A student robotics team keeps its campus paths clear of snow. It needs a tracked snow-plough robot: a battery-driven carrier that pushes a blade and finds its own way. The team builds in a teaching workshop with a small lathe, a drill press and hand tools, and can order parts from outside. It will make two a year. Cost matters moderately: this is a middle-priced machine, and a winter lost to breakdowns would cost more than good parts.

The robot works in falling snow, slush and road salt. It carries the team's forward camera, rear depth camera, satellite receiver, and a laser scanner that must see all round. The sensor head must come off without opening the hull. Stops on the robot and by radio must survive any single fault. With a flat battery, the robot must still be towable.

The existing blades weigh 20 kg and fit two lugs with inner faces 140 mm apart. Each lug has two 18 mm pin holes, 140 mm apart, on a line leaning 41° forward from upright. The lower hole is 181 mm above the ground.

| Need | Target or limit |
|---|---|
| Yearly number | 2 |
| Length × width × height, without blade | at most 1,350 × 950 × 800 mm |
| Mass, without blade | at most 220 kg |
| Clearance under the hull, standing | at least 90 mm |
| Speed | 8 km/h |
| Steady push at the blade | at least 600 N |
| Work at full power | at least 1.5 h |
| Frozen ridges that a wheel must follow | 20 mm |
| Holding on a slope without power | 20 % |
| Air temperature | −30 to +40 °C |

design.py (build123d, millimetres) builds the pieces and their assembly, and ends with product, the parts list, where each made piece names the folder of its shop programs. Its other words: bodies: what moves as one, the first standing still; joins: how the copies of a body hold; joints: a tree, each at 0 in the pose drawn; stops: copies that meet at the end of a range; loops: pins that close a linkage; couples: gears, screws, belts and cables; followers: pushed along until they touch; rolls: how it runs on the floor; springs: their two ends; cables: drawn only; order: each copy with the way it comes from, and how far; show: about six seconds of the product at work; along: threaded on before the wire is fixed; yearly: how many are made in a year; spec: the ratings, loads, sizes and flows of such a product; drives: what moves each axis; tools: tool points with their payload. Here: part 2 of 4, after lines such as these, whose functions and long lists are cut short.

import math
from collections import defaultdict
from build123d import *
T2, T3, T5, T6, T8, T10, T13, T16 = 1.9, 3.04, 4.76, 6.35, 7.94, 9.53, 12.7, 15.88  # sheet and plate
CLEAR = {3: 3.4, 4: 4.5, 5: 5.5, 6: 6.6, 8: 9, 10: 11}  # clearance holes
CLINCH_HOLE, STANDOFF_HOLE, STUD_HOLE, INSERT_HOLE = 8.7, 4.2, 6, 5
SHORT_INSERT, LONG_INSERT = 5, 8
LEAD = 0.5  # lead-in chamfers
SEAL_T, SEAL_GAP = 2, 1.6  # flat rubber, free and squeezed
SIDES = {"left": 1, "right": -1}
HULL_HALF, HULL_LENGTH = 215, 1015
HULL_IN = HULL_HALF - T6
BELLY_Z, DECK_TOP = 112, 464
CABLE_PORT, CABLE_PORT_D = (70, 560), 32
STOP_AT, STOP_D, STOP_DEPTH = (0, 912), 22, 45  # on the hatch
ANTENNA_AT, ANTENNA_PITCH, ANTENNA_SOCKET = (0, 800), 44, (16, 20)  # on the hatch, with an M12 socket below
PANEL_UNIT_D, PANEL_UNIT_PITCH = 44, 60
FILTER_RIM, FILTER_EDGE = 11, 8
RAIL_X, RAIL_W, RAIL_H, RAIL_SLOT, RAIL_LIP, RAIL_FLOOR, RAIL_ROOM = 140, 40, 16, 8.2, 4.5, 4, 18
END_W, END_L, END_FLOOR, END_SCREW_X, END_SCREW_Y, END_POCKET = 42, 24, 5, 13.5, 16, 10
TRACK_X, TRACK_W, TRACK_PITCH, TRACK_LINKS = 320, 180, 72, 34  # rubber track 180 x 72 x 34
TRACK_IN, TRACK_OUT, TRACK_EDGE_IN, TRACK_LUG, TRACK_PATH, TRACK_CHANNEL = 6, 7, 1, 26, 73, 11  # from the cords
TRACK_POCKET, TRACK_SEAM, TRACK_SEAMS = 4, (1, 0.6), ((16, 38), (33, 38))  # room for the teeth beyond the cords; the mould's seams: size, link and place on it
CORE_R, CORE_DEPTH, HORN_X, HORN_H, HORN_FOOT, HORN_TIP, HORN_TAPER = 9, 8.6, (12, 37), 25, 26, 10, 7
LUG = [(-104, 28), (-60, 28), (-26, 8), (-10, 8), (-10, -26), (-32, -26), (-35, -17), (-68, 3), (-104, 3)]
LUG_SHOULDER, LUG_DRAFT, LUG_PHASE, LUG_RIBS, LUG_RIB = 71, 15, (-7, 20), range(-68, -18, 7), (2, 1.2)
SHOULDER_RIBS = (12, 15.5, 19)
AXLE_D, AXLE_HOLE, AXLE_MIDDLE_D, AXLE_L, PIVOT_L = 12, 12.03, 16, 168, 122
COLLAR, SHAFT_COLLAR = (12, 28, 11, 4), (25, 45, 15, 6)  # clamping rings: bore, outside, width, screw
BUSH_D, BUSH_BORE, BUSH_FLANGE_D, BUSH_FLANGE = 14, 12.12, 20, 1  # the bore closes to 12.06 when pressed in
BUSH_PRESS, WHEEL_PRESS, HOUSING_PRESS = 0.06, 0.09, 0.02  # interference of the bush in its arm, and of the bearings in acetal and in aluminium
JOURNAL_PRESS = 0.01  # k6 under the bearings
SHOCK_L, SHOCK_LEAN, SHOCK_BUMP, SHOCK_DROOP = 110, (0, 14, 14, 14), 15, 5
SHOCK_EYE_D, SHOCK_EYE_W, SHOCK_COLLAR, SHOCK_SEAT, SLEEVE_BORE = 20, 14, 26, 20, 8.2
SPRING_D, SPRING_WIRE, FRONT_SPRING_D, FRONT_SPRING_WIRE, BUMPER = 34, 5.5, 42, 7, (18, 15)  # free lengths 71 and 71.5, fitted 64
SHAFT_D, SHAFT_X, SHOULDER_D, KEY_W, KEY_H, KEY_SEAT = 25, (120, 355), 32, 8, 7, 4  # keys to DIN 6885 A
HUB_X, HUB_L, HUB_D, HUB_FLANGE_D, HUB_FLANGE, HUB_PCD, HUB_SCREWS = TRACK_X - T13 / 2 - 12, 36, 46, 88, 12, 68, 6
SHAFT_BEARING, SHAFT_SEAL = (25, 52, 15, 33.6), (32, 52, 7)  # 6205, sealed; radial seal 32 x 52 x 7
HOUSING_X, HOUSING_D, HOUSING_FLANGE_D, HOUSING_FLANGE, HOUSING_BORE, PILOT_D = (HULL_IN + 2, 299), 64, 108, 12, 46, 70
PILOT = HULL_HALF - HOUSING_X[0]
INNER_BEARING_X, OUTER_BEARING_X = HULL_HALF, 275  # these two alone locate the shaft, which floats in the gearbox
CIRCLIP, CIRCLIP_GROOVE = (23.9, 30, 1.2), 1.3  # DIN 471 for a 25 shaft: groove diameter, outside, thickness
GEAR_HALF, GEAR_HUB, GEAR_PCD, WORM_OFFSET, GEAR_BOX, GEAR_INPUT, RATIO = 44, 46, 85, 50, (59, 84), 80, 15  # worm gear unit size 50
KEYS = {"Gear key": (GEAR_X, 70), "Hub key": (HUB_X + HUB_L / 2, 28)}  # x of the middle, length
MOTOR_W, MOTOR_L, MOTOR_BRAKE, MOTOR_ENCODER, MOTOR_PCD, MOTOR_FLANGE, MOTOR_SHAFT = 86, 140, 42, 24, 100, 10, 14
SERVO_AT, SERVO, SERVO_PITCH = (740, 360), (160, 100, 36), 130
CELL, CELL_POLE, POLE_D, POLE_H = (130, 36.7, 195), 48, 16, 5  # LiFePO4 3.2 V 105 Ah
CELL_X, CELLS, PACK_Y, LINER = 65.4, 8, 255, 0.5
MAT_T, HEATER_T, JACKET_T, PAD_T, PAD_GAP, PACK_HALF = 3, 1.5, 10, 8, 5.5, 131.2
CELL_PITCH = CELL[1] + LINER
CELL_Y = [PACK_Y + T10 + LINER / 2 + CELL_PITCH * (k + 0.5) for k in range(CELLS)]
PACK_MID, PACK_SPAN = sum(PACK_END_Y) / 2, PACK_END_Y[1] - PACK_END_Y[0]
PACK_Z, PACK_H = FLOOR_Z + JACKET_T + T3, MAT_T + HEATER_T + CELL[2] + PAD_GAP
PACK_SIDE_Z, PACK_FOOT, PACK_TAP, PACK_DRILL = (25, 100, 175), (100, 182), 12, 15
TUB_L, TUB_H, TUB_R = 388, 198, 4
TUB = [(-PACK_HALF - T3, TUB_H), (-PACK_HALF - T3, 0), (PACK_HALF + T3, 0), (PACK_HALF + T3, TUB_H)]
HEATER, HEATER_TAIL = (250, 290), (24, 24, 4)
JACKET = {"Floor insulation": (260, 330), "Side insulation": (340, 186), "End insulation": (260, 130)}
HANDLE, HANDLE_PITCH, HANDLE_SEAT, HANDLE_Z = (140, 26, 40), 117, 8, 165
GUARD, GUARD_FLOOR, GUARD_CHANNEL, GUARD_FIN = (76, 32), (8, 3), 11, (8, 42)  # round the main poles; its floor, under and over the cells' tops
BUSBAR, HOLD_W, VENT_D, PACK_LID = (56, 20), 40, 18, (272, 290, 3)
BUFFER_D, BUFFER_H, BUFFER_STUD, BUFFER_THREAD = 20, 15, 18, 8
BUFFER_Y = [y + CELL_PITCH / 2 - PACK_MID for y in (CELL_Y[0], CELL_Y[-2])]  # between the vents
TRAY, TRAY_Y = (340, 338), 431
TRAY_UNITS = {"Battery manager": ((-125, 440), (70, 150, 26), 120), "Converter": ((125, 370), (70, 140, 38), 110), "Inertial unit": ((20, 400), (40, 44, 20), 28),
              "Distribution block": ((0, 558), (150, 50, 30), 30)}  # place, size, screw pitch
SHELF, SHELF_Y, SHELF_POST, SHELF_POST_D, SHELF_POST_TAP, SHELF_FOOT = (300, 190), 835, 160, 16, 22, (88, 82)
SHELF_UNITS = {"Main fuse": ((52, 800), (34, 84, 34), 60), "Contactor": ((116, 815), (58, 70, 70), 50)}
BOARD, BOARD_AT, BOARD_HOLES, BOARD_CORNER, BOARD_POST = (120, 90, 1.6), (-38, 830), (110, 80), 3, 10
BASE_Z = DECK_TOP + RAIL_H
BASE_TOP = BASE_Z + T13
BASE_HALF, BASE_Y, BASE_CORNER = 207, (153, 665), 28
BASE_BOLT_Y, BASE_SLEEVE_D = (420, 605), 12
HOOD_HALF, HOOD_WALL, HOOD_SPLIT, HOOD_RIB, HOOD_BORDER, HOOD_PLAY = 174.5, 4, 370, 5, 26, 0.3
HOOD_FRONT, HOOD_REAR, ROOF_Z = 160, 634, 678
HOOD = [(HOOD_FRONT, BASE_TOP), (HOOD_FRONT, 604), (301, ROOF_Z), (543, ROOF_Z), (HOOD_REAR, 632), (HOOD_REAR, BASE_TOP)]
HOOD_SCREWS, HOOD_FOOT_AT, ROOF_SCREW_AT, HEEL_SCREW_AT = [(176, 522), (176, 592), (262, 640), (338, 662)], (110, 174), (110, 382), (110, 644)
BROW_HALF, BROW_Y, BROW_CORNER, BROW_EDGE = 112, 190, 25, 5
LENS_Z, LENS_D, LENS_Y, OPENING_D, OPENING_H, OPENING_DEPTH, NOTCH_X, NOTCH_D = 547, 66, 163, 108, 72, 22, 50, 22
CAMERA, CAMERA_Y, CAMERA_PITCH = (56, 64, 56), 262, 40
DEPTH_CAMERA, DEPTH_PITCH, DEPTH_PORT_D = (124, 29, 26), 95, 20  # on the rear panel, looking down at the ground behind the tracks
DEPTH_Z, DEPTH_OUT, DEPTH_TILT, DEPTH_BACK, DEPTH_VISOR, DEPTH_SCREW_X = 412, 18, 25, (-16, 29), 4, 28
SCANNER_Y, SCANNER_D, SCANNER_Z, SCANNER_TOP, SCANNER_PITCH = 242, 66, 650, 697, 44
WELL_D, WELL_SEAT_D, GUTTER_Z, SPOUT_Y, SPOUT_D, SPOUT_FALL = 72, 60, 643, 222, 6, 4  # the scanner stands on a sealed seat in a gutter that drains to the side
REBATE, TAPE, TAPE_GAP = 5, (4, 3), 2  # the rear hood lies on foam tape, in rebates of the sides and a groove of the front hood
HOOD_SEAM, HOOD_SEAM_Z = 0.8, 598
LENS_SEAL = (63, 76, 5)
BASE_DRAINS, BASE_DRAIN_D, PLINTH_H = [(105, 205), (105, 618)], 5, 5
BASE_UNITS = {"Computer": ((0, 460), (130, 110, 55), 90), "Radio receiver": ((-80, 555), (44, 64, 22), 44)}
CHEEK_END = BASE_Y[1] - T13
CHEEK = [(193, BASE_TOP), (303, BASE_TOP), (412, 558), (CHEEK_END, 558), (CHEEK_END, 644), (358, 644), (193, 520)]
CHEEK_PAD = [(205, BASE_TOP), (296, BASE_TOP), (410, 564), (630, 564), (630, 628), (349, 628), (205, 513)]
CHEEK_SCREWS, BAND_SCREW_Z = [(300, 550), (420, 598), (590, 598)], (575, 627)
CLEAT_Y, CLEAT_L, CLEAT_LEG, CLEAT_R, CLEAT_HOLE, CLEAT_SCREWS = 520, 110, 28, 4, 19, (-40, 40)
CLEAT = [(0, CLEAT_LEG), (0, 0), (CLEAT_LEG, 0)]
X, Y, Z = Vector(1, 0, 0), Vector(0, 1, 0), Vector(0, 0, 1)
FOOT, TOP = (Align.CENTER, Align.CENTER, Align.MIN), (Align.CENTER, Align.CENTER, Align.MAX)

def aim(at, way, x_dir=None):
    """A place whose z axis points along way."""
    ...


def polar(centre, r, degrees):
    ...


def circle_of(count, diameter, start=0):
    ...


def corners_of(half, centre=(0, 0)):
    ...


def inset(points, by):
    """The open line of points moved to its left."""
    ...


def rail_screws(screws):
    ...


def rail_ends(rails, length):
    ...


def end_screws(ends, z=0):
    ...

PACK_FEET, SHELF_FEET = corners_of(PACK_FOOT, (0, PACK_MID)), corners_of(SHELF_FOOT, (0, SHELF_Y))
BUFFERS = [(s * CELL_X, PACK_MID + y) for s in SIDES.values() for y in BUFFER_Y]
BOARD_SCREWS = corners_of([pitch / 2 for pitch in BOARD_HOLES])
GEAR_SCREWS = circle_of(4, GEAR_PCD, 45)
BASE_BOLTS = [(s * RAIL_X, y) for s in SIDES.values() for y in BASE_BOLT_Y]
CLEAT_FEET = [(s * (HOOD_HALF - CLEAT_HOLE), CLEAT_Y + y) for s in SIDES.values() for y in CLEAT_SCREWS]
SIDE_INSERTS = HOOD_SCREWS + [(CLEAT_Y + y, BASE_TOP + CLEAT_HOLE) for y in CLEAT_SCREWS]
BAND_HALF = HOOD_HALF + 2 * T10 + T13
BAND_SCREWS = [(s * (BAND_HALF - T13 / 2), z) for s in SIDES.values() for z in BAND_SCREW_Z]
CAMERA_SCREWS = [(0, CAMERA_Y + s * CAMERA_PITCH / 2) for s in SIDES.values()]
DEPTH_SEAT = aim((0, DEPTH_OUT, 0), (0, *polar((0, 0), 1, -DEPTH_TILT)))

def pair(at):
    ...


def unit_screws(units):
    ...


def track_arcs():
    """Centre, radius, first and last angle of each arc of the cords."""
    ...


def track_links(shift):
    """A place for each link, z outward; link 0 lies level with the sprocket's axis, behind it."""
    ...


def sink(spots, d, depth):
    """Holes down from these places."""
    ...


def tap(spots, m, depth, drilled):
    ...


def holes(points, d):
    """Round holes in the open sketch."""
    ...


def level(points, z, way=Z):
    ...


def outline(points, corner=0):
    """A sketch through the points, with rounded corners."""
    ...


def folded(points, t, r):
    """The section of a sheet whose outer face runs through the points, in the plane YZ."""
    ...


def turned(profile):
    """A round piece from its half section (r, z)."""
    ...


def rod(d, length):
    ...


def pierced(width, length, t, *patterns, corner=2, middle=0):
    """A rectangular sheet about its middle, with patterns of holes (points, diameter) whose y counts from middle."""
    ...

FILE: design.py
def hub_section():
    bore, r, flange = SHAFT_D / 2, HUB_D / 2, HUB_FLANGE_D / 2
    return [(bore, LEAD), (bore + LEAD, 0), (flange - LEAD, 0), (flange, LEAD), (flange, HUB_FLANGE - LEAD), (flange - LEAD, HUB_FLANGE), (r, HUB_FLANGE),
            (r, HUB_L - 1), (r - 1, HUB_L), (bore + LEAD, HUB_L), (bore, HUB_L - LEAD)]


KEYWAY_TO = SHAFT_D / 2 + 3.3


def make_sprocket_hub():
    with BuildPart() as hub:
        revolve(Plane.XZ * outline(hub_section()), Axis.Z)
        Box(KEYWAY_TO, KEY_W, HUB_L, align=(Align.MIN, Align.CENTER, Align.MIN), mode=Mode.SUBTRACT)
        sink(level(circle_of(HUB_SCREWS, HUB_PCD), HUB_FLANGE), 8, HUB_FLANGE)  # M8
    return hub.part


def shaft_section():
    r, length = SHAFT_D / 2, SHAFT_X[1] - SHAFT_X[0]
    a, b = OUTER_BEARING_X + SHAFT_BEARING[2] - SHAFT_X[0], HUB_X - SHAFT_X[0]
    journal, seat = INNER_BEARING_X - SHAFT_X[0], r + JOURNAL_PRESS / 2
    return [(0, 0), (r - 1, 0), (r, 1), (r, journal - 1), (seat, journal), (seat, a), (SHOULDER_D / 2 - LEAD, a),
            (SHOULDER_D / 2, a + LEAD), (SHOULDER_D / 2, b - LEAD), (SHOULDER_D / 2 - LEAD, b),
            (r, b), (r, length - 1), (r - 1, length), (0, length)]


def make_drive_shaft():
    with BuildPart() as shaft:
        revolve(Plane.XZ * outline(shaft_section()), Axis.Z)
        add(ring(*CIRCLIP[:2], CIRCLIP_GROOVE, INNER_BEARING_X - CIRCLIP_GROOVE - SHAFT_X[0]), mode=Mode.SUBTRACT)
        with BuildSketch(Plane.YZ.offset(SHAFT_D / 2 - KEY_SEAT)):
            for x, length in KEYS.values():
                with Locations((0, x - SHAFT_X[0])):
                    SlotOverall(length, KEY_W, rotation=90)
        extrude(amount=KEY_SEAT, mode=Mode.SUBTRACT)
    return shaft.part


def housing_section():
    length, seat, bore, flange, r = HOUSING_X[1] - HOUSING_X[0], (SHAFT_BEARING[1] - HOUSING_PRESS) / 2, HOUSING_BORE / 2, HOUSING_FLANGE_D / 2, HOUSING_D / 2
    inner, outer, back = INNER_BEARING_X + SHAFT_BEARING[2] - HOUSING_X[0], OUTER_BEARING_X - HOUSING_X[0], PILOT + HOUSING_FLANGE
    return [(bore, inner), (seat, inner), (seat, LEAD), (seat + LEAD, 0), (PILOT_D / 2 - LEAD, 0), (PILOT_D / 2, LEAD), (PILOT_D / 2, PILOT),
            (flange - LEAD, PILOT), (flange, PILOT + LEAD), (flange, back - LEAD), (flange - LEAD, back), (r + 2, back), (r, back + 2), (r, length - 1), (r - 1, length),
            (seat + LEAD, length), (seat, length - LEAD), (seat, outer), (bore, outer)]


def make_bearing_housing():
    with BuildPart() as housing:
        revolve(Plane.XZ * outline(housing_section()), Axis.Z)
        sink(level(GEAR_SCREWS, PILOT + HOUSING_FLANGE), CLEAR[8], HOUSING_FLANGE)
    return housing.part


# ---------------------------------------------------------------- battery and tray
def pack_end_holes():
    return [aim((s * PACK_HALF, z, T10 / 2), s * X) for s in SIDES.values() for z in PACK_SIDE_Z] + [aim((s * CELL_X, PACK_H, T10 / 2), Y) for s in SIDES.values()]


def make_battery_end_plate():
    with BuildPart() as plate:
        with BuildSketch() as sketch:
            Rectangle(2 * PACK_HALF, PACK_H, align=(Align.CENTER, Align.MIN))
            chamfer(sketch.vertices().group_by(Axis.Y)[0], TUB_R)
            Rectangle(HEATER_TAIL[0] + 6, 2 * (MAT_T + HEATER_TAIL[2] + 2), mode=Mode.SUBTRACT)
            with Locations((0, PACK_H)):
                Rectangle(GUARD[0] + 1, 2 * (PAD_GAP + GUARD_FLOOR[0]), mode=Mode.SUBTRACT)
            holes(pair((HANDLE_PITCH / 2, HANDLE_Z)), 6)  # M6
        extrude(amount=T10)
        tap(pack_end_holes(), 5, PACK_TAP, PACK_DRILL)
    return plate.part


def tub_holes():
    return [([aim((a * PACK_SPAN / 2, s * (PACK_HALF + T3), T3 + z), s * Y) for a in (-1, 1) for s in SIDES.values() for z in PACK_SIDE_Z], CLEAR[5]),
            (level(corners_of(PACK_FOOT[::-1]), 0, -Z), 7)]


def make_battery_tub():
    with BuildPart() as tub:
        extrude(folded(TUB, T3, TUB_R), TUB_L / 2, both=True)
        for spots, d in tub_holes():
            sink(spots, d, T3)
    return tub.part


def make_insulation(name):
    return pierced(*JACKET[name], JACKET_T)


def make_battery_mat():
    return pierced(2 * (PACK_HALF - TUB_R), PACK_SPAN - T10 - 0.6, MAT_T)


def make_battery_pad():
    return pierced(2 * PACK_HALF - 0.4, CELL[2] - 2, PAD_T)


def make_cell_separator():
    return pierced(CELL[0] - 1, CELL[2] - 1, LINER)


def make_row_liner():
    return pierced(CELLS * CELL_PITCH - 4, CELL[2] - 3, LINER)


def make_busbar():
    short, long = CELL_X - CELL_POLE, CELL_PITCH / 2
    with BuildPart() as busbar:
        with BuildSketch():
            RectangleRounded(*BUSBAR, 4)
            with Locations(*pair(((short + long) / 2, 0))):
                SlotCenterToCenter(long - short, CLEAR[6], mode=Mode.SUBTRACT)
        extrude(amount=T2)
    return busbar.part


VENTS = [(0, y - PACK_MID) for y in CELL_Y]


def make_hold_down_bar():
    return pierced(HOLD_W, PACK_SPAN + 18, T16, (VENTS, VENT_D), ([(0, s * PACK_SPAN / 2) for s in SIDES.values()], CLEAR[5]), ([(0, y) for y in BUFFER_Y], 6))


def make_hold_down_strip():
    return pierced(HOLD_W, PACK_SPAN - T10 - 1, PAD_T, (VENTS, VENT_D))


def make_pole_guard():
    (width, length), (under, over), high = GUARD, GUARD_FLOOR, PAD_GAP + T16 - 0.4
    with BuildPart() as guard:
        with Locations((0, 0, -under)):
            Box(width, length, under + high, align=(Align.CENTER, Align.MIN, Align.MIN))
        with Locations((0, 0, 0.5)):
            Box(*GUARD_FIN, high - 0.5, align=(Align.CENTER, Align.MAX, Align.MIN))
        with Locations(*level(pair((CELL_X - CELL_POLE, 0)), over)):  # a channel for each lug, which keeps it from turning
            Box(GUARD_CHANNEL, length, high, align=(Align.CENTER, Align.MIN, Align.MIN), mode=Mode.SUBTRACT)
    return guard.part


def make_battery_lid():
    """Open over every vent, with a tongue that roofs the pole guard."""
    with BuildPart() as lid:
        with BuildSketch() as sketch:
            Rectangle(*PACK_LID[:2])
            Rectangle(GUARD[0], (PACK_SPAN - T10) / 2 + GUARD[1], align=(Align.CENTER, Align.MIN))
            fillet(sketch.vertices(), 5)
            holes([(x, y - PACK_MID) for x, y in BUFFERS], CLEAR[6])
            holes([(s * CELL_X, y) for s in SIDES.values() for x, y in VENTS], VENT_D)
        extrude(amount=PACK_LID[2])
    return lid.part


def make_tray():
    return pierced(*TRAY, T3, (BUFFERS, CLEAR[6]), (unit_screws(TRAY_UNITS.values()), CLEAR[4]), corner=10, middle=TRAY_Y)


BOARD_POSTS = [(BOARD_AT[0] + x, BOARD_AT[1] + y) for x, y in BOARD_SCREWS]


def make_shelf():
    return pierced(*SHELF, T3, (SHELF_FEET, CLEAR[6]), (unit_screws(SHELF_UNITS.values()), CLEAR[4]), (BOARD_POSTS, STANDOFF_HOLE), corner=10, middle=SHELF_Y)


def shelf_post_holes():
    return [aim((0, 0, 0), -Z), aim((0, 0, SHELF_POST), Z)]


def make_shelf_post():
    with BuildPart() as post:
        revolve(Plane.XZ * outline(rod(SHELF_POST_D, SHELF_POST)), Axis.Z)
        tap(shelf_post_holes(), 6, SHELF_POST_TAP, SHELF_POST_TAP + 4)
    return post.part


def make_safety_board():
    return pierced(*BOARD, (BOARD_SCREWS, 3.2), corner=BOARD_CORNER)


# ---------------------------------------------------------------- sensor housing
def base_inserts():
    return CLEAT_FEET + pair(HEEL_SCREW_AT)


def base_screws():
    return pair(HOOD_FOOT_AT) + unit_screws(BASE_UNITS.values()) + CAMERA_SCREWS


def make_housing_base():
    with BuildPart() as base:
        with BuildSketch() as sketch:
            with Locations((0, sum(BASE_Y) / 2)):
                Rectangle(2 * BASE_HALF, BASE_Y[1] - BASE_Y[0])
            fillet(sketch.vertices().group_by(Axis.Y)[-1], 4)
            fillet(sketch.vertices().group_by(Axis.Y)[0], BASE_CORNER)
            holes(BASE_BOLTS, BASE_SLEEVE_D + 0.2)
            holes(base_screws(), CLEAR[4])
            holes([CABLE_PORT], CABLE_PORT_D + 2)
            holes([p for at in BASE_DRAINS for p in pair(at)], BASE_DRAIN_D)
        extrude(amount=T13)
        sink(level(base_inserts(), T13), INSERT_HOLE, LONG_INSERT + 1)
    return base.part


def hood_room(wall):
    """The housing's section inside a wall of this thickness, open below."""
    inner = inset(HOOD[::-1], wall)
    return Plane.YZ * outline([(inner[0][0], BASE_Z), *inner[1:-1], (inner[-1][0], BASE_Z)])


def brow(wall):
    with BuildPart() as block:
        with Locations((0, BROW_Y + wall, HOOD[1][1] - 10)):
            Box(2 * (BROW_HALF - wall), HOOD[2][0] + 20 - BROW_Y, ROOF_Z - HOOD[1][1] + 10 - wall, align=(Align.CENTER, Align.MIN, Align.MIN))
        fillet(block.edges().filter_by(Axis.Z).group_by(Axis.Y)[0], BROW_CORNER - wall)
        if not wall:
            fillet(block.edges().group_by(Axis.Z)[-1].sort_by(Axis.Y)[:-1], BROW_EDGE)
    return block.part


def opening(grow):
    """The camera's opening, in the plane of the front face."""
    with BuildSketch(Plane.XZ.offset(-HOOD_FRONT)) as sketch:
        with Locations((0, LENS_Z)):
            Circle(OPENING_D / 2 + grow)
            Rectangle(2 * OPENING_D, OPENING_H + 2 * grow, mode=Mode.INTERSECT)
            with Locations(*pair((NOTCH_X, 0))):
                Circle(NOTCH_D / 2 + grow)
    return sketch.sketch


SCANNER_HOLES = [([(0, 0)], 20), (pair((SCANNER_PITCH / 2, 0)), CLEAR[4])]  # for its plug and its screws


def make_scanner_gasket():
    with BuildPart() as gasket:
        with BuildSketch():
            Circle(WELL_SEAT_D / 2)
            for points, d in SCANNER_HOLES:
                holes(points, d)
        extrude(amount=SEAL_T)
    return gasket.part


def make_lens_seal():
    return ring(*LENS_SEAL)


def make_front_hood():
    lip_z, seat_z = ROOF_Z - HOOD_WALL, SCANNER_Z - SEAL_GAP
    inlet = Vector(math.sqrt(((WELL_D + WELL_SEAT_D) / 4) ** 2 - (SCANNER_Y - SPOUT_Y) ** 2), SPOUT_Y, GUTTER_Z + SPOUT_D / 2 - 0.5)
    spout = Vector(BROW_HALF - HOOD_WALL / 2 - inlet.X, 0, -SPOUT_FALL)
    with BuildPart() as hood:
        extrude(Plane.YZ * outline(HOOD), HOOD_HALF, both=True)
        fillet(hood.edges().filter_by(Axis.X).filter_by(lambda e: abs(e.center().Z - HOOD[1][1]) < 1), 6)
        add(brow(0))
        extrude(hood_room(HOOD_WALL), HOOD_HALF - HOOD_RIB, both=True, mode=Mode.SUBTRACT)
        extrude(hood_room(HOOD_BORDER), HOOD_HALF, both=True, mode=Mode.SUBTRACT)
        add(brow(HOOD_WALL), mode=Mode.SUBTRACT)
        split(bisect_by=Plane.XZ.offset(-HOOD_SPLIT), keep=Keep.TOP)
        with Locations((0, HOOD_SPLIT + 3, lip_z)):  # the lip under the rear hood
            Box(2 * HOOD_HALF, 38, 11, align=TOP)
        with Locations((0, HOOD_SPLIT, lip_z)):
            Box(2 * HOOD_HALF, TAPE[0] + 1, TAPE_GAP, align=(Align.CENTER, Align.MIN, Align.MAX), mode=Mode.SUBTRACT)
        with Locations((0, HOOD_FRONT, HOOD_SEAM_Z)):  # the seam under the slope
            Box(2 * HOOD_HALF, 2 * HOOD_SEAM, HOOD_SEAM, mode=Mode.SUBTRACT)
        with Locations((0, HOOD_FOOT_AT[1], BASE_TOP)):  # the foot on the base
            Box(2 * (HOOD_HALF - HOOD_RIB), 2 * (HOOD_FOOT_AT[1] - HOOD_FRONT - HOOD_WALL), 11, align=FOOT)
        extrude(opening(3), OPENING_DEPTH + 3, dir=Y)
        extrude(opening(0), OPENING_DEPTH, dir=Y, mode=Mode.SUBTRACT)
        sink([aim((0, HOOD_FRONT, LENS_Z), -Y)], LENS_D + 1, OPENING_DEPTH + 3)
        with Locations((0, SCANNER_Y, lip_z)):  # the scanner's well
            Cylinder(WELL_D / 2 + HOOD_WALL, lip_z - GUTTER_Z + HOOD_WALL, align=TOP)
        with Locations(aim(inlet, spout)):
            Cylinder(SPOUT_D / 2 + 2.5, spout.length, align=FOOT)
            Cylinder(SPOUT_D / 2, spout.length + HOOD_WALL, align=FOOT, mode=Mode.SUBTRACT)
        sink([(0, SCANNER_Y, ROOF_Z)], WELL_D, ROOF_Z - GUTTER_Z)
        with Locations((0, SCANNER_Y, GUTTER_Z)):
            Cylinder(WELL_SEAT_D / 2, seat_z - GUTTER_Z, align=FOOT)
        for points, d in SCANNER_HOLES:
            sink([Pos(x, SCANNER_Y + y, seat_z) for x, y in points], d, seat_z - GUTTER_Z + HOOD_WALL)
        sink([aim((s * HOOD_HALF, *p), s * X) for s in SIDES.values() for p in HOOD_SCREWS], CLEAR[4], HOOD_RIB)
        sink(level(pair(ROOF_SCREW_AT), lip_z) + level(pair(HOOD_FOOT_AT), BASE_TOP, -Z), INSERT_HOLE, LONG_INSERT + 1)
    return hood.part


def make_rear_hood():
    half = HOOD_HALF + REBATE - HOOD_PLAY
    with BuildPart() as hood:
        extrude(Plane.YZ * outline(HOOD), half, both=True)
        extrude(hood_room(HOOD_WALL), half, both=True, mode=Mode.SUBTRACT)
        split(bisect_by=Plane.XZ.offset(-HOOD_SPLIT - HOOD_PLAY), keep=Keep.BOTTOM)
        with Locations((0, HOOD_REAR, BASE_TOP)):
            Box(2 * half, CHEEK_END - HOOD_REAR - 1, HOOD_WALL, align=(Align.CENTER, Align.MIN, Align.MIN))
        sink(level(pair(ROOF_SCREW_AT), ROOF_Z) + level(pair(HEEL_SCREW_AT), BASE_TOP + HOOD_WALL), CLEAR[4], HOOD_WALL)
    return hood.part


REBATE_EDGE = [HOOD[5], HOOD[4], HOOD[3], (HOOD_SPLIT + 0.5, ROOF_Z)]


def make_hood_tape():
    (width, t), under = TAPE, HOOD_WALL - (TAPE[1] - TAPE_GAP) / 2
    with BuildPart() as tape:
        for x in (HOOD_HALF + 0.5, -HOOD_HALF - 0.5 - width):
            extrude(Plane.YZ.offset(x) * outline(inset(REBATE_EDGE, under) + inset(REBATE_EDGE, under + t)[::-1]), width)
        with Locations((0, REBATE_EDGE[-1][0], ROOF_Z - under)):
            Box(2 * HOOD_HALF + 1, width, t, align=(Align.CENTER, Align.MIN, Align.MAX))
    return tape.part


def make_right_housing_side():
    with BuildPart() as side:
        with BuildSketch():
            add(outline(HOOD, 1))
            holes(CHEEK_SCREWS, CLEAR[4])
        extrude(amount=T10)
        with BuildSketch(Plane.XY.offset(T10 - REBATE)):
            for a, b in zip(REBATE_EDGE, REBATE_EDGE[1:]):
                SlotCenterPoint(((a[0] + b[0]) / 2, (a[1] + b[1]) / 2), a, 2 * (HOOD_WALL + TAPE_GAP))
        extrude(amount=REBATE, mode=Mode.SUBTRACT)
        sink(level(SIDE_INSERTS, T10), INSERT_HOLE, SHORT_INSERT + 1)
    return side.part


def make_left_housing_side():
    with BuildPart() as side:
        add(mirror(make_right_housing_side(), Plane.XY.offset(T10 / 2), mode=Mode.PRIVATE))
    return side.part


def make_cheek_pad():
    with BuildPart() as pad:
        with BuildSketch():
            add(outline(CHEEK_PAD, 4))
            holes(CHEEK_SCREWS, CLEAR[4])
        extrude(amount=T10)
    return pad.part


def cheek_end_holes():
    return [aim((CHEEK_END, z, T13 / 2), X) for z in BAND_SCREW_Z]


def make_right_cheek():
    with BuildPart() as cheek:
        with BuildSketch() as sketch:
            add(outline(CHEEK))
            corners = sketch.vertices().sort_by_distance(CHEEK[2])
            fillet(corners[1:], 1)
            fillet(sketch.vertices().sort_by_distance(CHEEK[2])[0], 4)  # the cutter's radius
        extrude(amount=T13)
        sink(level(CHEEK_SCREWS, T13) + cheek_end_holes(), INSERT_HOLE, LONG_INSERT + 1)
    return cheek.part


def make_left_cheek():
    with BuildPart() as cheek:
        add(mirror(make_right_cheek(), Plane.XY.offset(T13 / 2), mode=Mode.PRIVATE))
    return cheek.part


BAND_Z = sum(BAND_SCREW_Z) / 2


def make_rear_band():
    return pierced(2 * BAND_HALF, CHEEK[4][1] - CHEEK[3][1], T13, ([(x, z - BAND_Z) for x, z in BAND_SCREWS], CLEAR[4]), corner=1)


def cleat_holes():
    return [([aim((x, 0, CLEAT_HOLE), -Y) for x in CLEAT_SCREWS] + [aim((x, CLEAT_HOLE, 0), -Z) for x in CLEAT_SCREWS], CLEAR[4])]


def make_cleat():
    with BuildPart() as cleat:
        extrude(folded(CLEAT, T3, CLEAT_R), CLEAT_L / 2, both=True)
        for spots, d in cleat_holes():
            sink(spots, d, T3)
    return cleat.part


def sensor_mount(size, height, screws):
    with BuildPart() as mount:
        Box(size[0], size[1], height, align=FOOT)
        fillet(mount.edges().filter_by(Axis.Z), 4)
        sink(level(screws, height), CLEAR[4], height)
    return mount.part


def make_camera_mount():
    return sensor_mount(CAMERA, LENS_Z - CAMERA[2] / 2 - BASE_TOP, [(x, y - CAMERA_Y) for x, y in CAMERA_SCREWS])


def make_plinth(name):  # keeps a unit above water on the base
    at, size, pitch = BASE_UNITS[name]
    return sensor_mount(size, PLINTH_H, [(0, s * pitch / 2) for s in SIDES.values()])


def depth_camera_screws():
    return [DEPTH_SEAT * aim((*p, -HOOD_WALL), -Z) for p in pair((DEPTH_PITCH / 2, 0))]


def depth_mount_inserts():
    return [aim((s * DEPTH_SCREW_X, 0, 0), -Y) for s in SIDES.values()]


def make_depth_camera_mount():  # a wedge with a visor against falling snow
    width, high, deep = DEPTH_CAMERA
    brim = -high / 2 - 0.5
    front = [tuple((DEPTH_SEAT * Pos(0, down, out)).position)[1:] for down, out in ((high / 2, 0), (brim, 0), (brim, deep + 6), (brim - DEPTH_VISOR, deep + 6))]
    with BuildPart() as mount:
        extrude(Plane.YZ * outline([(0, DEPTH_BACK[0]), (HOOD_WALL, DEPTH_BACK[0]), *front, (0, DEPTH_BACK[1])], 0.4), width / 2, both=True)
        sink([aim((0, 0, 0), -Y)], DEPTH_PORT_D, DEPTH_OUT + 6)
        sink(depth_camera_screws(), CLEAR[4], HOOD_WALL)
        sink([p * Pos(0, 0, deep) for p in depth_camera_screws()], 9, deep)
        sink(depth_mount_inserts(), INSERT_HOLE, LONG_INSERT + 1)
    return mount.part


# ---------------------------------------------------------------- bought: track
def track_outline(out):
    """The area inside the cords, grown by out."""
    arcs = [[polar(c, r + out, a) for a in (start, (start + end) / 2, end)] for c, r, start, end in track_arcs()]
    with BuildSketch(Plane.YZ) as sketch:
        with BuildLine():
            for arc, following in zip(arcs, arcs[1:] + arcs[:1]):
                ThreePointArc(*arc)
                Line(arc[2], following[0])
        make_face()
    return sketch.sketch


def tread_lug():
    edge = TRACK_W / 2 - 0.5
    with BuildPart() as lug:
        extrude(Plane.XY.offset(1) * outline(LUG), TRACK_LUG - 1, taper=LUG_DRAFT)
        extrude(Plane.XZ * outline([(0, 0), (-edge, 0), (-edge, TRACK_OUT + 1), (-LUG_SHOULDER, TRACK_LUG + 1), (0, TRACK_LUG + 1)]), TRACK_PITCH, both=True, mode=Mode.INTERSECT)
        with Locations(*[(x, 0, TRACK_LUG) for x in LUG_RIBS]):
            Box(LUG_RIB[0], TRACK_PITCH, LUG_RIB[1], align=TOP, mode=Mode.SUBTRACT)
        slope = Vector(edge - LUG_SHOULDER, 0, TRACK_LUG - TRACK_OUT)
        with Locations(*[aim(Vector(-edge, y, TRACK_OUT + 1) + slope / 2, slope.cross(Y), slope) for y in SHOULDER_RIBS]):
            Box(slope.length - 4, LUG_RIB[1], 2 * LUG_RIB[1], mode=Mode.SUBTRACT)
    return lug.part


def track_core():
    """A core bar with its two guide horns, which taper toward their tips."""
    (inner, outer), tip, top = HORN_X, -TRACK_IN - HORN_H, TRACK_POCKET + 1
    with BuildPart() as core:
        extrude(Plane.YZ * outline([(-HORN_FOOT / 2, 2), (HORN_FOOT / 2, 2), (HORN_TIP / 2, tip), (-HORN_TIP / 2, tip)]), outer)
        extrude(Plane.XZ * outline([(inner, 2), (outer, 2), (outer, -TRACK_IN - 3), (outer - HORN_TAPER, tip), (inner, tip)]), HORN_FOOT, both=True, mode=Mode.INTERSECT)
        mirror(about=Plane.YZ)
        with BuildSketch(Plane.YZ):
            with BuildLine():
                ThreePointArc((-CORE_R, -CORE_DEPTH), (0, -CORE_DEPTH - CORE_R), (CORE_R, -CORE_DEPTH))
                Polyline((CORE_R, -CORE_DEPTH), (CORE_R, top), (-CORE_R, top), (-CORE_R, -CORE_DEPTH))
            make_face()
        extrude(amount=inner + 1, both=True)
    return core.part


def make_track():
    lug, core = tread_lug(), track_core()
    other, pad = lug.mirror(Plane.YZ), Pos(0, 0, TRACK_OUT + 0.5) * Box(2 * TRACK_CHANNEL - 4, TRACK_PITCH / 2, 3)
    seam = Pos(0, 0, TRACK_OUT) * Box(TRACK_W - 2, TRACK_SEAM[0], 2 * TRACK_SEAM[1])
    with BuildPart() as track:
        extrude(track_outline(TRACK_OUT), TRACK_W / 2, both=True)
        extrude(track_outline(-TRACK_EDGE_IN), TRACK_W / 2, both=True, mode=Mode.SUBTRACT)
        extrude(track_outline(0) - track_outline(-TRACK_IN), TRACK_PATH, both=True)
        extrude(track_outline(TRACK_POCKET), TRACK_CHANNEL, both=True, mode=Mode.SUBTRACT)
    rows = ((core, 0), (pad, 0), (lug, LUG_PHASE[0]), (other, LUG_PHASE[1]))
    blocks = [link * shape for shape, shift in rows for link in track_links(shift)] + [track_links(shift)[k] * seam for k, shift in TRACK_SEAMS]
    floor = Box(TRACK_W, 3 * HULL_LENGTH, TRACK_LUG, align=TOP)  # lugs that roll onto the floor are pressed flat
    return track.part.fuse(*[block - floor if block.bounding_box().min.Z < -0.01 else block for block in blocks])


# ---------------------------------------------------------------- bought: fasteners
BUTTON_HEAD = {4: (7.6, 2.2, 2.5), 5: (9.5, 2.75, 3), 6: (10.5, 3.3, 4), 8: (14, 4.4, 5), 10: (17.5, 5.5, 6)}  # ISO 7380: across, high, key
CAP_HEAD = {3: (5.5, 3, 2.5), 4: (7, 4, 3), 5: (8.5, 5, 4), 6: (10, 6, 5), 8: (13, 8, 6)}  # ISO 4762
NUT = {6: (10, 5.2, 7), 8: (13, 6.8, 9.2), 10: (16, 8.4, 11.4)}  # ISO 7040: flats, hexagon, overall
WASHER = {6: (6.4, 12, 1.6), 8: (8.4, 16, 1.6), 10: (10.5, 20, 2)}  # ISO 7089


def hexagon(flats):
    with BuildSketch() as sketch:
        RegularPolygon(flats / 2, 6, major_radius=False)
    return sketch.sketch


def make_button_screw(m, length):
    d, high, key = BUTTON_HEAD[m]
    with BuildPart() as screw:
        with BuildSketch(Plane.XZ):
            with BuildLine():
                Polyline((0.24 * d, high), (0, high), (0, -length), (m / 2, -length), (m / 2, 0), (d / 2, 0), (d / 2, 0.15 * high))
                RadiusArc((d / 2, 0.15 * high), (0.24 * d, high), -d / 2)
            make_face()
        revolve()
        extrude(Plane.XY.offset(high) * hexagon(key), -0.6 * high, mode=Mode.SUBTRACT)
    return screw.part


def make_cap_screw(m, length):
    d, high, key = CAP_HEAD[m]
    with BuildPart() as screw:
        Cylinder(d / 2, high, align=FOOT)
        Cylinder(m / 2, length, align=TOP)
        extrude(Plane.XY.offset(high) * hexagon(key), -0.55 * high, mode=Mode.SUBTRACT)
    return screw.part

def make_set_screw(m, length, key):  # ISO 4026, flat point
    with BuildPart() as screw:
        Cylinder(m / 2, length, align=TOP)
        chamfer(screw.edges().sort_by(Axis.Z)[0], 0.1 * m)
        extrude(hexagon(key), -key, mode=Mode.SUBTRACT)
    return screw.part


def make_hex_bolt(length):  # ISO 4017 M10
    with BuildPart() as bolt:
        extrude(hexagon(16), 6.4)
        Cylinder(5, length, align=TOP)
    return bolt.part


def make_nut(m, flats, high, overall):
    with BuildPart() as nut:
        extrude(hexagon(flats), high)
        Cylinder(0.47 * flats, overall, align=FOOT)
        sink([(0, 0, overall)], m, overall)
    return nut.part


def ring(bore, d, high, z=0):
    return turned([(bore / 2, z), (d / 2, z), (d / 2, z + high), (bore / 2, z + high)])


def make_clinch_nut():
    return turned([(3, -0.9), (CLINCH_HOLE / 2, -0.9), (CLINCH_HOLE / 2, 0), (5.5, 0), (5.5, 4), (3, 4)])


SLOT_NUT = (16, 22, 6.5)


def make_slot_nut():
    with BuildPart() as nut:
        Box(*SLOT_NUT, align=TOP)
        chamfer(nut.edges().filter_by(Axis.Y).group_by(Axis.Z)[0], 3)
        Box(RAIL_SLOT - 0.4, SLOT_NUT[1], 3, align=FOOT)
        sink([(0, 0, 3)], 8, 3 + SLOT_NUT[2])
    return nut.part


def ring_screw(bore, d, width, m):
    """Where the head of a clamping ring's screw bears."""
    return aim(((bore + d) / 4 - 0.5, m * 0.75, 1 + width / 2), Y)


def make_clamping_ring(bore, d, width, m):
    """Slit, and with a 1 mm shoulder for a bearing's inner ring."""
    seat = ring_screw(bore, d, width, m)
    with BuildPart() as collar:
        revolve(Plane.XZ * outline([(bore / 2, 0), (bore / 2 + 2, 0), (bore / 2 + 2, 1), (d / 2 - LEAD, 1), (d / 2, 1 + LEAD), (d / 2, width + 1 - LEAD),
                                    (d / 2 - LEAD, width + 1), (bore / 2, width + 1)]), Axis.Z)
        Box(d, 1.2, width + 1, align=(Align.MIN, Align.CENTER, Align.MIN), mode=Mode.SUBTRACT)
        sink([seat * Pos(0, 0, d)], CAP_HEAD[m][0] + 0.4, d)
        sink([seat], CLEAR[m], m * 0.75)
        sink([seat], m, d)
    return collar.part


def make_key(length):
    with BuildPart() as key:
        with BuildSketch():
            SlotOverall(length, KEY_W)
        extrude(amount=KEY_H)
    return key.part


def make_circlip():
    with BuildPart() as clip:
        add(ring(*CIRCLIP))
        Box(CIRCLIP[1], 3, CIRCLIP[2], align=(Align.MIN, Align.CENTER, Align.MIN), mode=Mode.SUBTRACT)
    return clip.part


def make_bush():
    r = (BUSH_D + BUSH_PRESS) / 2
    return turned([(BUSH_BORE / 2, -T8), (r, -T8), (r, 0), (BUSH_FLANGE_D / 2, 0), (BUSH_FLANGE_D / 2, BUSH_FLANGE), (BUSH_BORE / 2, BUSH_FLANGE)])


def make_inner_ring(bore, d, width, inner):
    return ring(bore, inner, width)


def make_outer_ring(bore, d, width, inner):
    return ring(inner + 0.2, d, width)


# ---------------------------------------------------------------- bought: shock absorber, hanging from its upper eye
SHOCK_TUBE, SHOCK_ROD, SHOCK_PISTON = 62, 8, (14.9, 6)
PISTON_Z = -SHOCK_TUBE + 4 + SHOCK_DROOP
SPRING_L = SHOCK_L - SHOCK_COLLAR - SHOCK_SEAT


def shock_part(profile, eye_z):
    with BuildPart() as part:
        revolve(Plane.XZ * outline(profile), Axis.Z)
        with Locations(aim((0, 0, eye_z), X)):
            Cylinder(SHOCK_EYE_D / 2, SHOCK_EYE_W)
            Cylinder(AXLE_D / 2, SHOCK_EYE_W, mode=Mode.SUBTRACT)
    return part.part


def make_shock_body(spring_d):
    """The spring's upper seat is a notched collar, which is screwed along the tube to set the ride height."""
    roof, seat, collar = PISTON_Z + SHOCK_PISTON[1] + SHOCK_BUMP, spring_d / 2, 6 - SHOCK_COLLAR
    with BuildPart() as body:
        add(shock_part([(0, -7), (6, -7), (6, -12), (10.5, -12), (10.5, collar), (seat, collar), (seat, -SHOCK_COLLAR), (10.5, -SHOCK_COLLAR), (10.5, -SHOCK_TUBE),
                        (SHOCK_ROD / 2 + 0.05, -SHOCK_TUBE), (SHOCK_ROD / 2 + 0.05, 4 - SHOCK_TUBE), (7.5, 4 - SHOCK_TUBE), (7.5, roof), (0, roof)], 0))
        sink(level(circle_of(4, spring_d, 45), collar), 5, 4)
    return body.part


def make_shock_rod(spring_d):
    top, seat, r = PISTON_Z + SHOCK_PISTON[1], SHOCK_SEAT - SHOCK_L, SHOCK_ROD / 2
    return shock_part([(0, top), (SHOCK_PISTON[0] / 2, top), (SHOCK_PISTON[0] / 2, PISTON_Z), (r, PISTON_Z), (r, seat + 3), (10.5, seat + 3), (10.5, seat), (spring_d / 2, seat),
                       (spring_d / 2, seat - 4), (6, seat - 4), (6, 7 - SHOCK_L), (0, 7 - SHOCK_L)], -SHOCK_L)


def make_shock_spring(d, wire):
    return ring(d - 2 * wire, d, SPRING_L)


def make_shock_bumper():  # takes the last 5 mm of the stroke
    return ring(SHOCK_ROD, *BUMPER, SHOCK_SEAT + 3 - SHOCK_L)


# ---------------------------------------------------------------- bought: worm gear unit (about its output) and servomotor (z from its flange)
WORM_R, WORM_WHEEL_R, GEAR_THREAD = 11, 38.5, 15
MOTOR_SCREWS = circle_of(4, MOTOR_PCD, 45)
INPUT = aim((0, -GEAR_INPUT, WORM_OFFSET), -Y)


def gear_threads():
    return [aim((s * GEAR_HALF, *p), s * X) for s in SIDES.values() for p in GEAR_SCREWS]


def make_gear_case():
    low, high = GEAR_BOX
    with BuildPart() as case:
        with Locations((0, 0, (high - low) / 2)):
            Box(2 * GEAR_HALF - 10, 2 * low, low + high)
        fillet(case.edges().filter_by(Axis.X), 12)
        with Locations(aim((0, 0, 0), X)):
            Cylinder(GEAR_PCD / 2 + 9, 2 * GEAR_HALF)
            Cylinder(PILOT_D / 2, 2 * GEAR_HUB - 1)
        with Locations(INPUT):
            Cylinder(30, GEAR_INPUT - low + 5, align=TOP)
            Box(MOTOR_W, MOTOR_W, 12, align=TOP)
        with Locations(aim((0, 0, 0), X)):
            Cylinder(WORM_WHEEL_R + 2, 28, mode=Mode.SUBTRACT)
            Cylinder(20.05, 2 * GEAR_HUB, mode=Mode.SUBTRACT)
        sink([INPUT], 2 * WORM_R + 0.1, GEAR_INPUT + low - 8)
        sink([INPUT], 50, 3)
        sink(gear_threads(), 8, GEAR_THREAD)
        sink([INPUT * Pos(*p) for p in MOTOR_SCREWS], 6, 12)
    return case.part


def make_worm_wheel():
    with BuildPart() as wheel:
        Cylinder(20, 2 * GEAR_HUB - 1)
        Cylinder(SHAFT_BEARING[3] / 2, 2 * GEAR_HUB)
        Cylinder(WORM_WHEEL_R, 26)
        Cylinder(25, 27.9)  # the shoulders between the gearbox's own bearings
        Cylinder(SHAFT_D / 2, 2 * GEAR_HUB, mode=Mode.SUBTRACT)
        Box(KEYWAY_TO, KEY_W, 2 * GEAR_HUB, align=(Align.MIN, Align.CENTER, Align.CENTER), mode=Mode.SUBTRACT)
    return wheel.part


def make_worm():
    with BuildPart() as worm:
        with Locations((0, 0, -4)):
            Cylinder(WORM_R, GEAR_INPUT + GEAR_BOX[0] - 12.2, align=TOP)
            Cylinder(MOTOR_SHAFT / 2, 26, align=TOP, mode=Mode.SUBTRACT)
            Box(MOTOR_SHAFT / 2 + 2.3, 5, 26, align=(Align.MIN, Align.CENTER, Align.MAX), mode=Mode.SUBTRACT)
    return worm.part


ROTOR_R, ROTOR_Z = 25, (22, 128)
MOTOR_SOCKET_Z = (MOTOR_L - 18, MOTOR_L + MOTOR_BRAKE / 2, MOTOR_L + MOTOR_BRAKE + MOTOR_ENCODER / 2)  # power, brake, encoder


def make_motor_stator():
    with BuildPart() as stator:
        Box(MOTOR_W, MOTOR_W, MOTOR_L, align=FOOT)
        chamfer(stator.edges().filter_by(Axis.Z), 3)
        with Locations(*[(*p, MOTOR_FLANGE) for p in circle_of(4, MOTOR_PCD + 12, 45)]):
            Cylinder(14, MOTOR_L, align=FOOT, mode=Mode.SUBTRACT)
        Cylinder(25, 2.5, align=TOP)
        with Locations(aim((0, MOTOR_W / 2, MOTOR_SOCKET_Z[0]), Y)):
            Cylinder(11, 14, align=FOOT)
        sink([(0, 0, MOTOR_L)], MOTOR_SHAFT + 0.1, MOTOR_L)
        sink([(0, 0, ROTOR_Z[0])], MOTOR_SHAFT + 3.1, ROTOR_Z[0] + 3)
        sink([(0, 0, ROTOR_Z[1] + 0.2)], 2 * ROTOR_R + 1, ROTOR_Z[1] - ROTOR_Z[0] + 0.4)
        sink(level(MOTOR_SCREWS, MOTOR_FLANGE), CLEAR[6], MOTOR_FLANGE)
    return stator.part


def make_motor_rotor():
    with BuildPart() as rotor:
        with Locations((0, 0, -30)):
            Cylinder(MOTOR_SHAFT / 2, 30 + MOTOR_SOCKET_Z[2], align=FOOT)
            Box(MOTOR_SHAFT / 2 + 2, 5, 22, align=(Align.MIN, Align.CENTER, Align.MIN))
        with Locations((0, 0, -4)):
            Cylinder(MOTOR_SHAFT / 2 + 1.5, 4 + ROTOR_Z[0], align=FOOT)
        with Locations((0, 0, ROTOR_Z[0])):
            Cylinder(ROTOR_R, ROTOR_Z[1] - ROTOR_Z[0], align=FOOT)
    return rotor.part


def motor_tail(d, z, length, socket_z):
    with BuildPart() as tail:
        with Locations((0, 0, z)):
            Cylinder(d / 2, length, align=FOOT)
            Cylinder(MOTOR_SHAFT / 2 + 0.5, min(length, MOTOR_SOCKET_Z[2] + 1 - z), align=FOOT, mode=Mode.SUBTRACT)
        with Locations(aim((0, d / 2 - 2, socket_z), Y)):
            Cylinder(7, 14, align=FOOT)
    return tail.part


BRAKE_D, ENCODER_D = 76, 60


def make_motor_brake():
    return motor_tail(BRAKE_D, MOTOR_L, MOTOR_BRAKE, MOTOR_SOCKET_Z[1])


def make_motor_encoder():
    return motor_tail(ENCODER_D, MOTOR_L + MOTOR_BRAKE, MOTOR_ENCODER, MOTOR_SOCKET_Z[2])


UNIT_THREAD, SOCKET = 10, 6


def unit_threads(pitch, across=False):
    return level([(s * pitch / 2, 0) if across else (0, s * pitch / 2) for s in SIDES.values()], 0, -Z)


def make_unit(size, pitch, m=4):
    """A cased unit with two tapped holes in its floor and a block of sockets at each end."""
    width, length, high = size
    with BuildPart() as unit:
        Box(width, length, high, align=FOOT)
        fillet(unit.edges().filter_by(Axis.Z), 3)
        with Locations((0, 0, high / 2)):
            Box(0.75 * width, length + 2 * SOCKET, min(high - 8, 16))
        if width > 60:  # cooling ribs
            with Locations((0, 0, high)):
                with GridLocations(10, 1, int(width // 10) - 1, 1):
                    Box(4, length - 16, 3, align=TOP, mode=Mode.SUBTRACT)
        sink(unit_threads(pitch), m, UNIT_THREAD)
    return unit.part


def make_servo_drive():
    with BuildPart() as drive:
        add(make_unit((SERVO[1], SERVO[0], SERVO[2]), SERVO_PITCH, 5))
        with Locations((0, 0, SERVO[2] - 3)):  # motor and encoder sockets
            Box(60, 50, 3 + SOCKET, align=FOOT)
    return drive.part


def cell_poles():
    return level(pair((CELL_POLE, 0)), CELL[2] + POLE_H)


def make_cell():
    with BuildPart() as cell:
        Box(*CELL, align=FOOT)
        with Locations(*cell_poles()):
            Cylinder(POLE_D / 2, POLE_H, align=TOP)
        sink(cell_poles(), 6, UNIT_THREAD)
        sink([(0, 0, CELL[2])], 14, 0.5)  # vent
    return cell.part


LUG_REACH = 38


def make_cable_lug():
    with BuildPart() as lug:
        with BuildSketch():
            with Locations((0, 7)):
                SlotOverall(28, 14, rotation=90)
            Circle(3.2, mode=Mode.SUBTRACT)
        extrude(amount=T2)
        with Locations(aim((0, LUG_REACH, 4.5), Y)):
            Cylinder(4.5, 22, align=TOP)
    return lug.part


def make_buffer():
    return turned([(0, -BUFFER_STUD), (3, -BUFFER_STUD), (3, 0), (BUFFER_D / 2, 0), (BUFFER_D / 2, BUFFER_H), (3, BUFFER_H), (3, BUFFER_H - BUFFER_THREAD), (0, BUFFER_H - BUFFER_THREAD)])


def make_heater():
    with BuildPart() as heater:
        Box(*HEATER, HEATER_T, align=FOOT)
        with Locations((0, -HEATER[1] / 2)):
            Box(*HEATER_TAIL[:2], HEATER_T, align=(Align.CENTER, Align.MAX, Align.MIN))
        with Locations((0, -HEATER[1] / 2 - HEATER_TAIL[1])):  # where the lead is moulded in
            Box(HEATER_TAIL[0], HEATER_TAIL[1] / 2, HEATER_TAIL[2], align=(Align.CENTER, Align.MIN, Align.MIN))
    return heater.part


def make_handle():
    length, width, high = HANDLE
    with BuildPart() as handle:
        Box(*HANDLE, align=FOOT)
        Box(HANDLE_PITCH - 23, width, high - 12, align=FOOT, mode=Mode.SUBTRACT)
        fillet(handle.edges().filter_by(Axis.Y).filter_by(lambda e: e.center().Z > 1), 8)
        sink(level(pair((HANDLE_PITCH / 2, 0)), high), 11, high - HANDLE_SEAT)
        sink(level(pair((HANDLE_PITCH / 2, 0)), high), CLEAR[6], high)
    return handle.part


PORT_DEPTH, PORT_HIGH, PLUG_GRIP, PLUG_HIGH = 22, 44, 10, 34  # the socket under and over the deck; the plug's nut and hood


def make_deck_socket():
    r = CABLE_PORT_D / 2
    return turned([(0, -PORT_DEPTH), (r, -PORT_DEPTH), (r, 0), (r + 5, 0), (r + 5, 4), (r, 4), (r, PORT_HIGH), (0, PORT_HIGH)])


def make_housing_plug():
    r = CABLE_PORT_D / 2
    return turned([(0, 0), (r, 0), (r, -PLUG_GRIP), (r + 4, -PLUG_GRIP), (r + 4, 6), (r, 8), (r - 3, PLUG_HIGH), (0, PLUG_HIGH)])


PANEL_UNIT_DEPTH, PANEL_FLANGE = 50, 5


def make_panel_unit(knob):
    with BuildPart() as unit:
        with BuildSketch():
            RectangleRounded(PANEL_UNIT_D + 12, PANEL_UNIT_PITCH + 14, 8)
            holes([(0, s * PANEL_UNIT_PITCH / 2) for s in SIDES.values()], CLEAR[5])
        extrude(amount=PANEL_FLANGE)
        Cylinder(PANEL_UNIT_D / 2, PANEL_UNIT_DEPTH, align=TOP)
        Cylinder(PANEL_UNIT_D / 2 - 2, 16, align=FOOT)
        if knob:
            Box(PANEL_UNIT_D, 10, 30, align=FOOT)
    return unit.part


def make_filter(flange, depth):
    """A louvred filter on a square flange; in the deep one sits the fan."""
    d = flange - 2 * FILTER_RIM
    with BuildPart() as unit:
        add(pierced(flange, flange, PANEL_FLANGE, (corners_of([flange / 2 - FILTER_EDGE] * 2), CLEAR[5]), corner=FILTER_EDGE))
        with Locations((0, 0, 16)):
            Cylinder(d / 2, depth + 16, align=TOP)
        sink([(0, 0, 0)], d - 6, depth)
        for y in range(10 - int(d / 20) * 10, int(d / 20) * 10, 10):
            with Locations(Pos(0, y, 8) * Rot(-25, 0, 0)):
                Box(2 * math.sqrt((d / 2 - 4) ** 2 - (abs(y) + 7) ** 2), 6, 24, mode=Mode.SUBTRACT)
    return unit.part


def make_stop_button():
    return turned([(0, -STOP_DEPTH), (10, -STOP_DEPTH), (10, -20), (STOP_D / 2, -20), (STOP_D / 2, 0), (15, 0), (15, 14), (10, 14), (10, 22), (20, 22), (20, 30), (14, 36), (0, 37)])


def make_antenna():
    with BuildPart() as antenna:
        Cylinder(36, 24, align=FOOT)
        fillet(antenna.edges().sort_by(Axis.Z)[-1], 12)
        Cylinder(ANTENNA_SOCKET[0] / 2, ANTENNA_SOCKET[1], align=TOP)
        sink(unit_threads(ANTENNA_PITCH, True), 5, UNIT_THREAD)
    return antenna.part


def make_scanner():
    high = SCANNER_TOP - SCANNER_Z
    with BuildPart() as scanner:
        revolve(Plane.XZ * outline([(0, 0), (SCANNER_D / 2, 0), (SCANNER_D / 2, high - 18), (SCANNER_D / 2 - 1, high - 18), (SCANNER_D / 2 - 1, high - 1), (SCANNER_D / 2 - 2, high), (0, high)]), Axis.Z)
        with Locations((0, 0, high - 18)):  # ribs round the head
            with PolarLocations(SCANNER_D / 2 - 1, 12, 15):
                Box(1.6, 2, 17, align=FOOT)
        sink(unit_threads(SCANNER_PITCH, True), 4, UNIT_THREAD)
    return scanner.part


LENS_L = CAMERA_Y - CAMERA[1] / 2 - LENS_Y
C_MOUNT, C_MOUNT_PITCH, C_MOUNT_L = 25.4, 25.4 / 32, 4  # C-mount thread 1"-32
LENS_SEAT = aim((0, -CAMERA[1] / 2, CAMERA[2] / 2), -Y)


def make_camera():
    with BuildPart() as camera:
        Box(*CAMERA, align=FOOT)
        chamfer(camera.edges().filter_by(Axis.Y), 3)
        sink(unit_threads(CAMERA_PITCH), 4, UNIT_THREAD)
        sink([LENS_SEAT], C_MOUNT, C_MOUNT_L + 2)
    return camera.part


def make_lens_barrel():
    r = LENS_D / 2
    return turned([(0, -LENS_L - C_MOUNT_L), (C_MOUNT / 2, -LENS_L - C_MOUNT_L), (C_MOUNT / 2, -LENS_L), (20, -LENS_L), (20, 12 - LENS_L), (r - 3, 18 - LENS_L),
                   (r - 3, -28), (r, -28), (r, -1), (r - 1, 0), (r - 4, 0), (r - 4, -2), (19, -2), (19, 0), (17.5, 0), (17.5, -3), (14, -3), (14, -6), (10, -6), (10, -12), (0, -12)])


def make_lens_ring():
    with BuildPart() as bezel:
        add(ring(38, LENS_D - 8, 2, -2))
        sink(level(circle_of(4, LENS_D - 14, 30), 0), 2, 1)
    return bezel.part


def make_lens_glass():
    with BuildPart() as glass:
        with BuildSketch(Plane.XZ):
            with BuildLine():
                Polyline((0, -6), (0, -12), (10, -12), (10, -9))
                RadiusArc((10, -9), (0, -6), -18.2)
            make_face()
        revolve()
    return glass.part


def make_depth_camera():
    width, high, deep = DEPTH_CAMERA
    with BuildPart() as camera:
        with BuildSketch():
            SlotOverall(width, high)
        extrude(amount=deep)
        sink([(x, 0, deep) for x in (-47, -12, 14, 47)], 9, 1)
        sink(unit_threads(DEPTH_PITCH, True), 4, UNIT_THREAD)
    return camera.part


# ---------------------------------------------------------------- every copy: its place, its body, its joins and its step of the order
places, bodies = defaultdict(list), {"hull": []}
joins, joints, stops, loops, couples, followers, springs, drives, rolling, order = ([] for _ in range(10))


def copy(piece, place, body="hull"):
    places[piece].append(place)
    bodies.setdefault(body, []).append(name := f"{piece}-{len(places[piece])}")
    return name


def step(steps, names, way=None, travel=40):
    steps.append({"put": names, "from": [round(v, 5) for v in way], "travel": travel} if way else {"put": names})
    return names


def lowered(names, aside, along):
    """Copies that are lowered into the open hull and then pushed sideways into place."""
    order.append({"put": names, "path": [list(aside), [0, along, 0], [0, 0, DECK_TOP]]})


def up(place):
    return place.z_axis.direction


def put(steps, piece, spots, way=None, travel=40, body="hull", into=None, join="press"):
    """Copies at these places. They come from way, or else along their own z axes; the first step of a group just lies there."""
    names, ways = [copy(piece, p, body) for p in spots], defaultdict(list)
    for name, p in zip(names, spots):
        ways[tuple(round(v, 5) for v in way or up(p))].append(name)
    for along, some in ways.items():
        step(steps, some, along if steps else None, travel)
    if into:
        joins.extend([name, into, join] for name in names)
    return names


def screw(steps, kind, spots, body="hull"):
    return put(steps, kind, spots, travel=int(kind.split("x")[-1].split(",")[0]) + 4, body=body)


def fit(steps, name, inner, way, travel):
    steps.append({"group": name, "steps": inner})
    step(steps, ["@" + name], way, travel)


def bearing(steps, piece, place, inner_body, outer_body, seat, way):
    rings = step(steps, [copy(piece + " inner ring", place, inner_body), copy(piece + " outer ring", place, outer_body)], way, 30)
    joins.append([rings[1], seat, "press"])
    return rings


def clamp(steps, size, place, shaft, body):
    """A clamping ring, slid on and drawn shut."""
    piece, kind = ("Clamping ring", "Cap screw M4x12, thread lock") if size is COLLAR else ("Shaft clamping ring", "Cap screw M6x16, thread lock")
    loose = []
    put(loose, piece, [place], body=body, into=shaft, join="clamp")
    screw(loose, kind, [place * ring_screw(*size)], body)
    fit(steps, f"{piece} {len(places[piece])}", loose, up(place), 25)


def hinge(name, on, at, axis=X, **more):
    joints.append({"name": name, "type": "hinge", "on": on, "moves": name, "at": list(at), "axis": list(axis), **more})


def side_view(x, t=0):
    """The place of a plate drawn in (y, z), whose middle plane lies at x."""
    return aim((x - t / 2, 0, 0), X)


def bar_place(face, t, mid, s):
    return face * Pos(s * HULL_IN, mid, -t) * aim((0, 0, 0), -Z, -s * Y)


def clinch(steps, spots, sheet):
    put(steps, "Clinch nut M6", spots, travel=6, into=sheet)


def patch(steps, spots, sheet):
    put(steps, "Sealing patch", spots, travel=6, into=sheet, join="glue")


def add_rails(steps, piece, rails, length, screws, t, nuts=()):
    put(steps, piece, rails)
    screw(steps, "Button screw M5x12, thread lock", [r * aim((*p, -t), -Z) for r in rails for p in rail_screws(screws)])
    for place in level(nuts, BASE_Z - RAIL_LIP):
        put(steps, "Slot nut M8", [place], Y, length)
    put(steps, "Rail end", rail_ends(rails, length))
    screw(steps, "Cap screw M5x10", end_screws(rail_ends(rails, length), END_FLOOR))
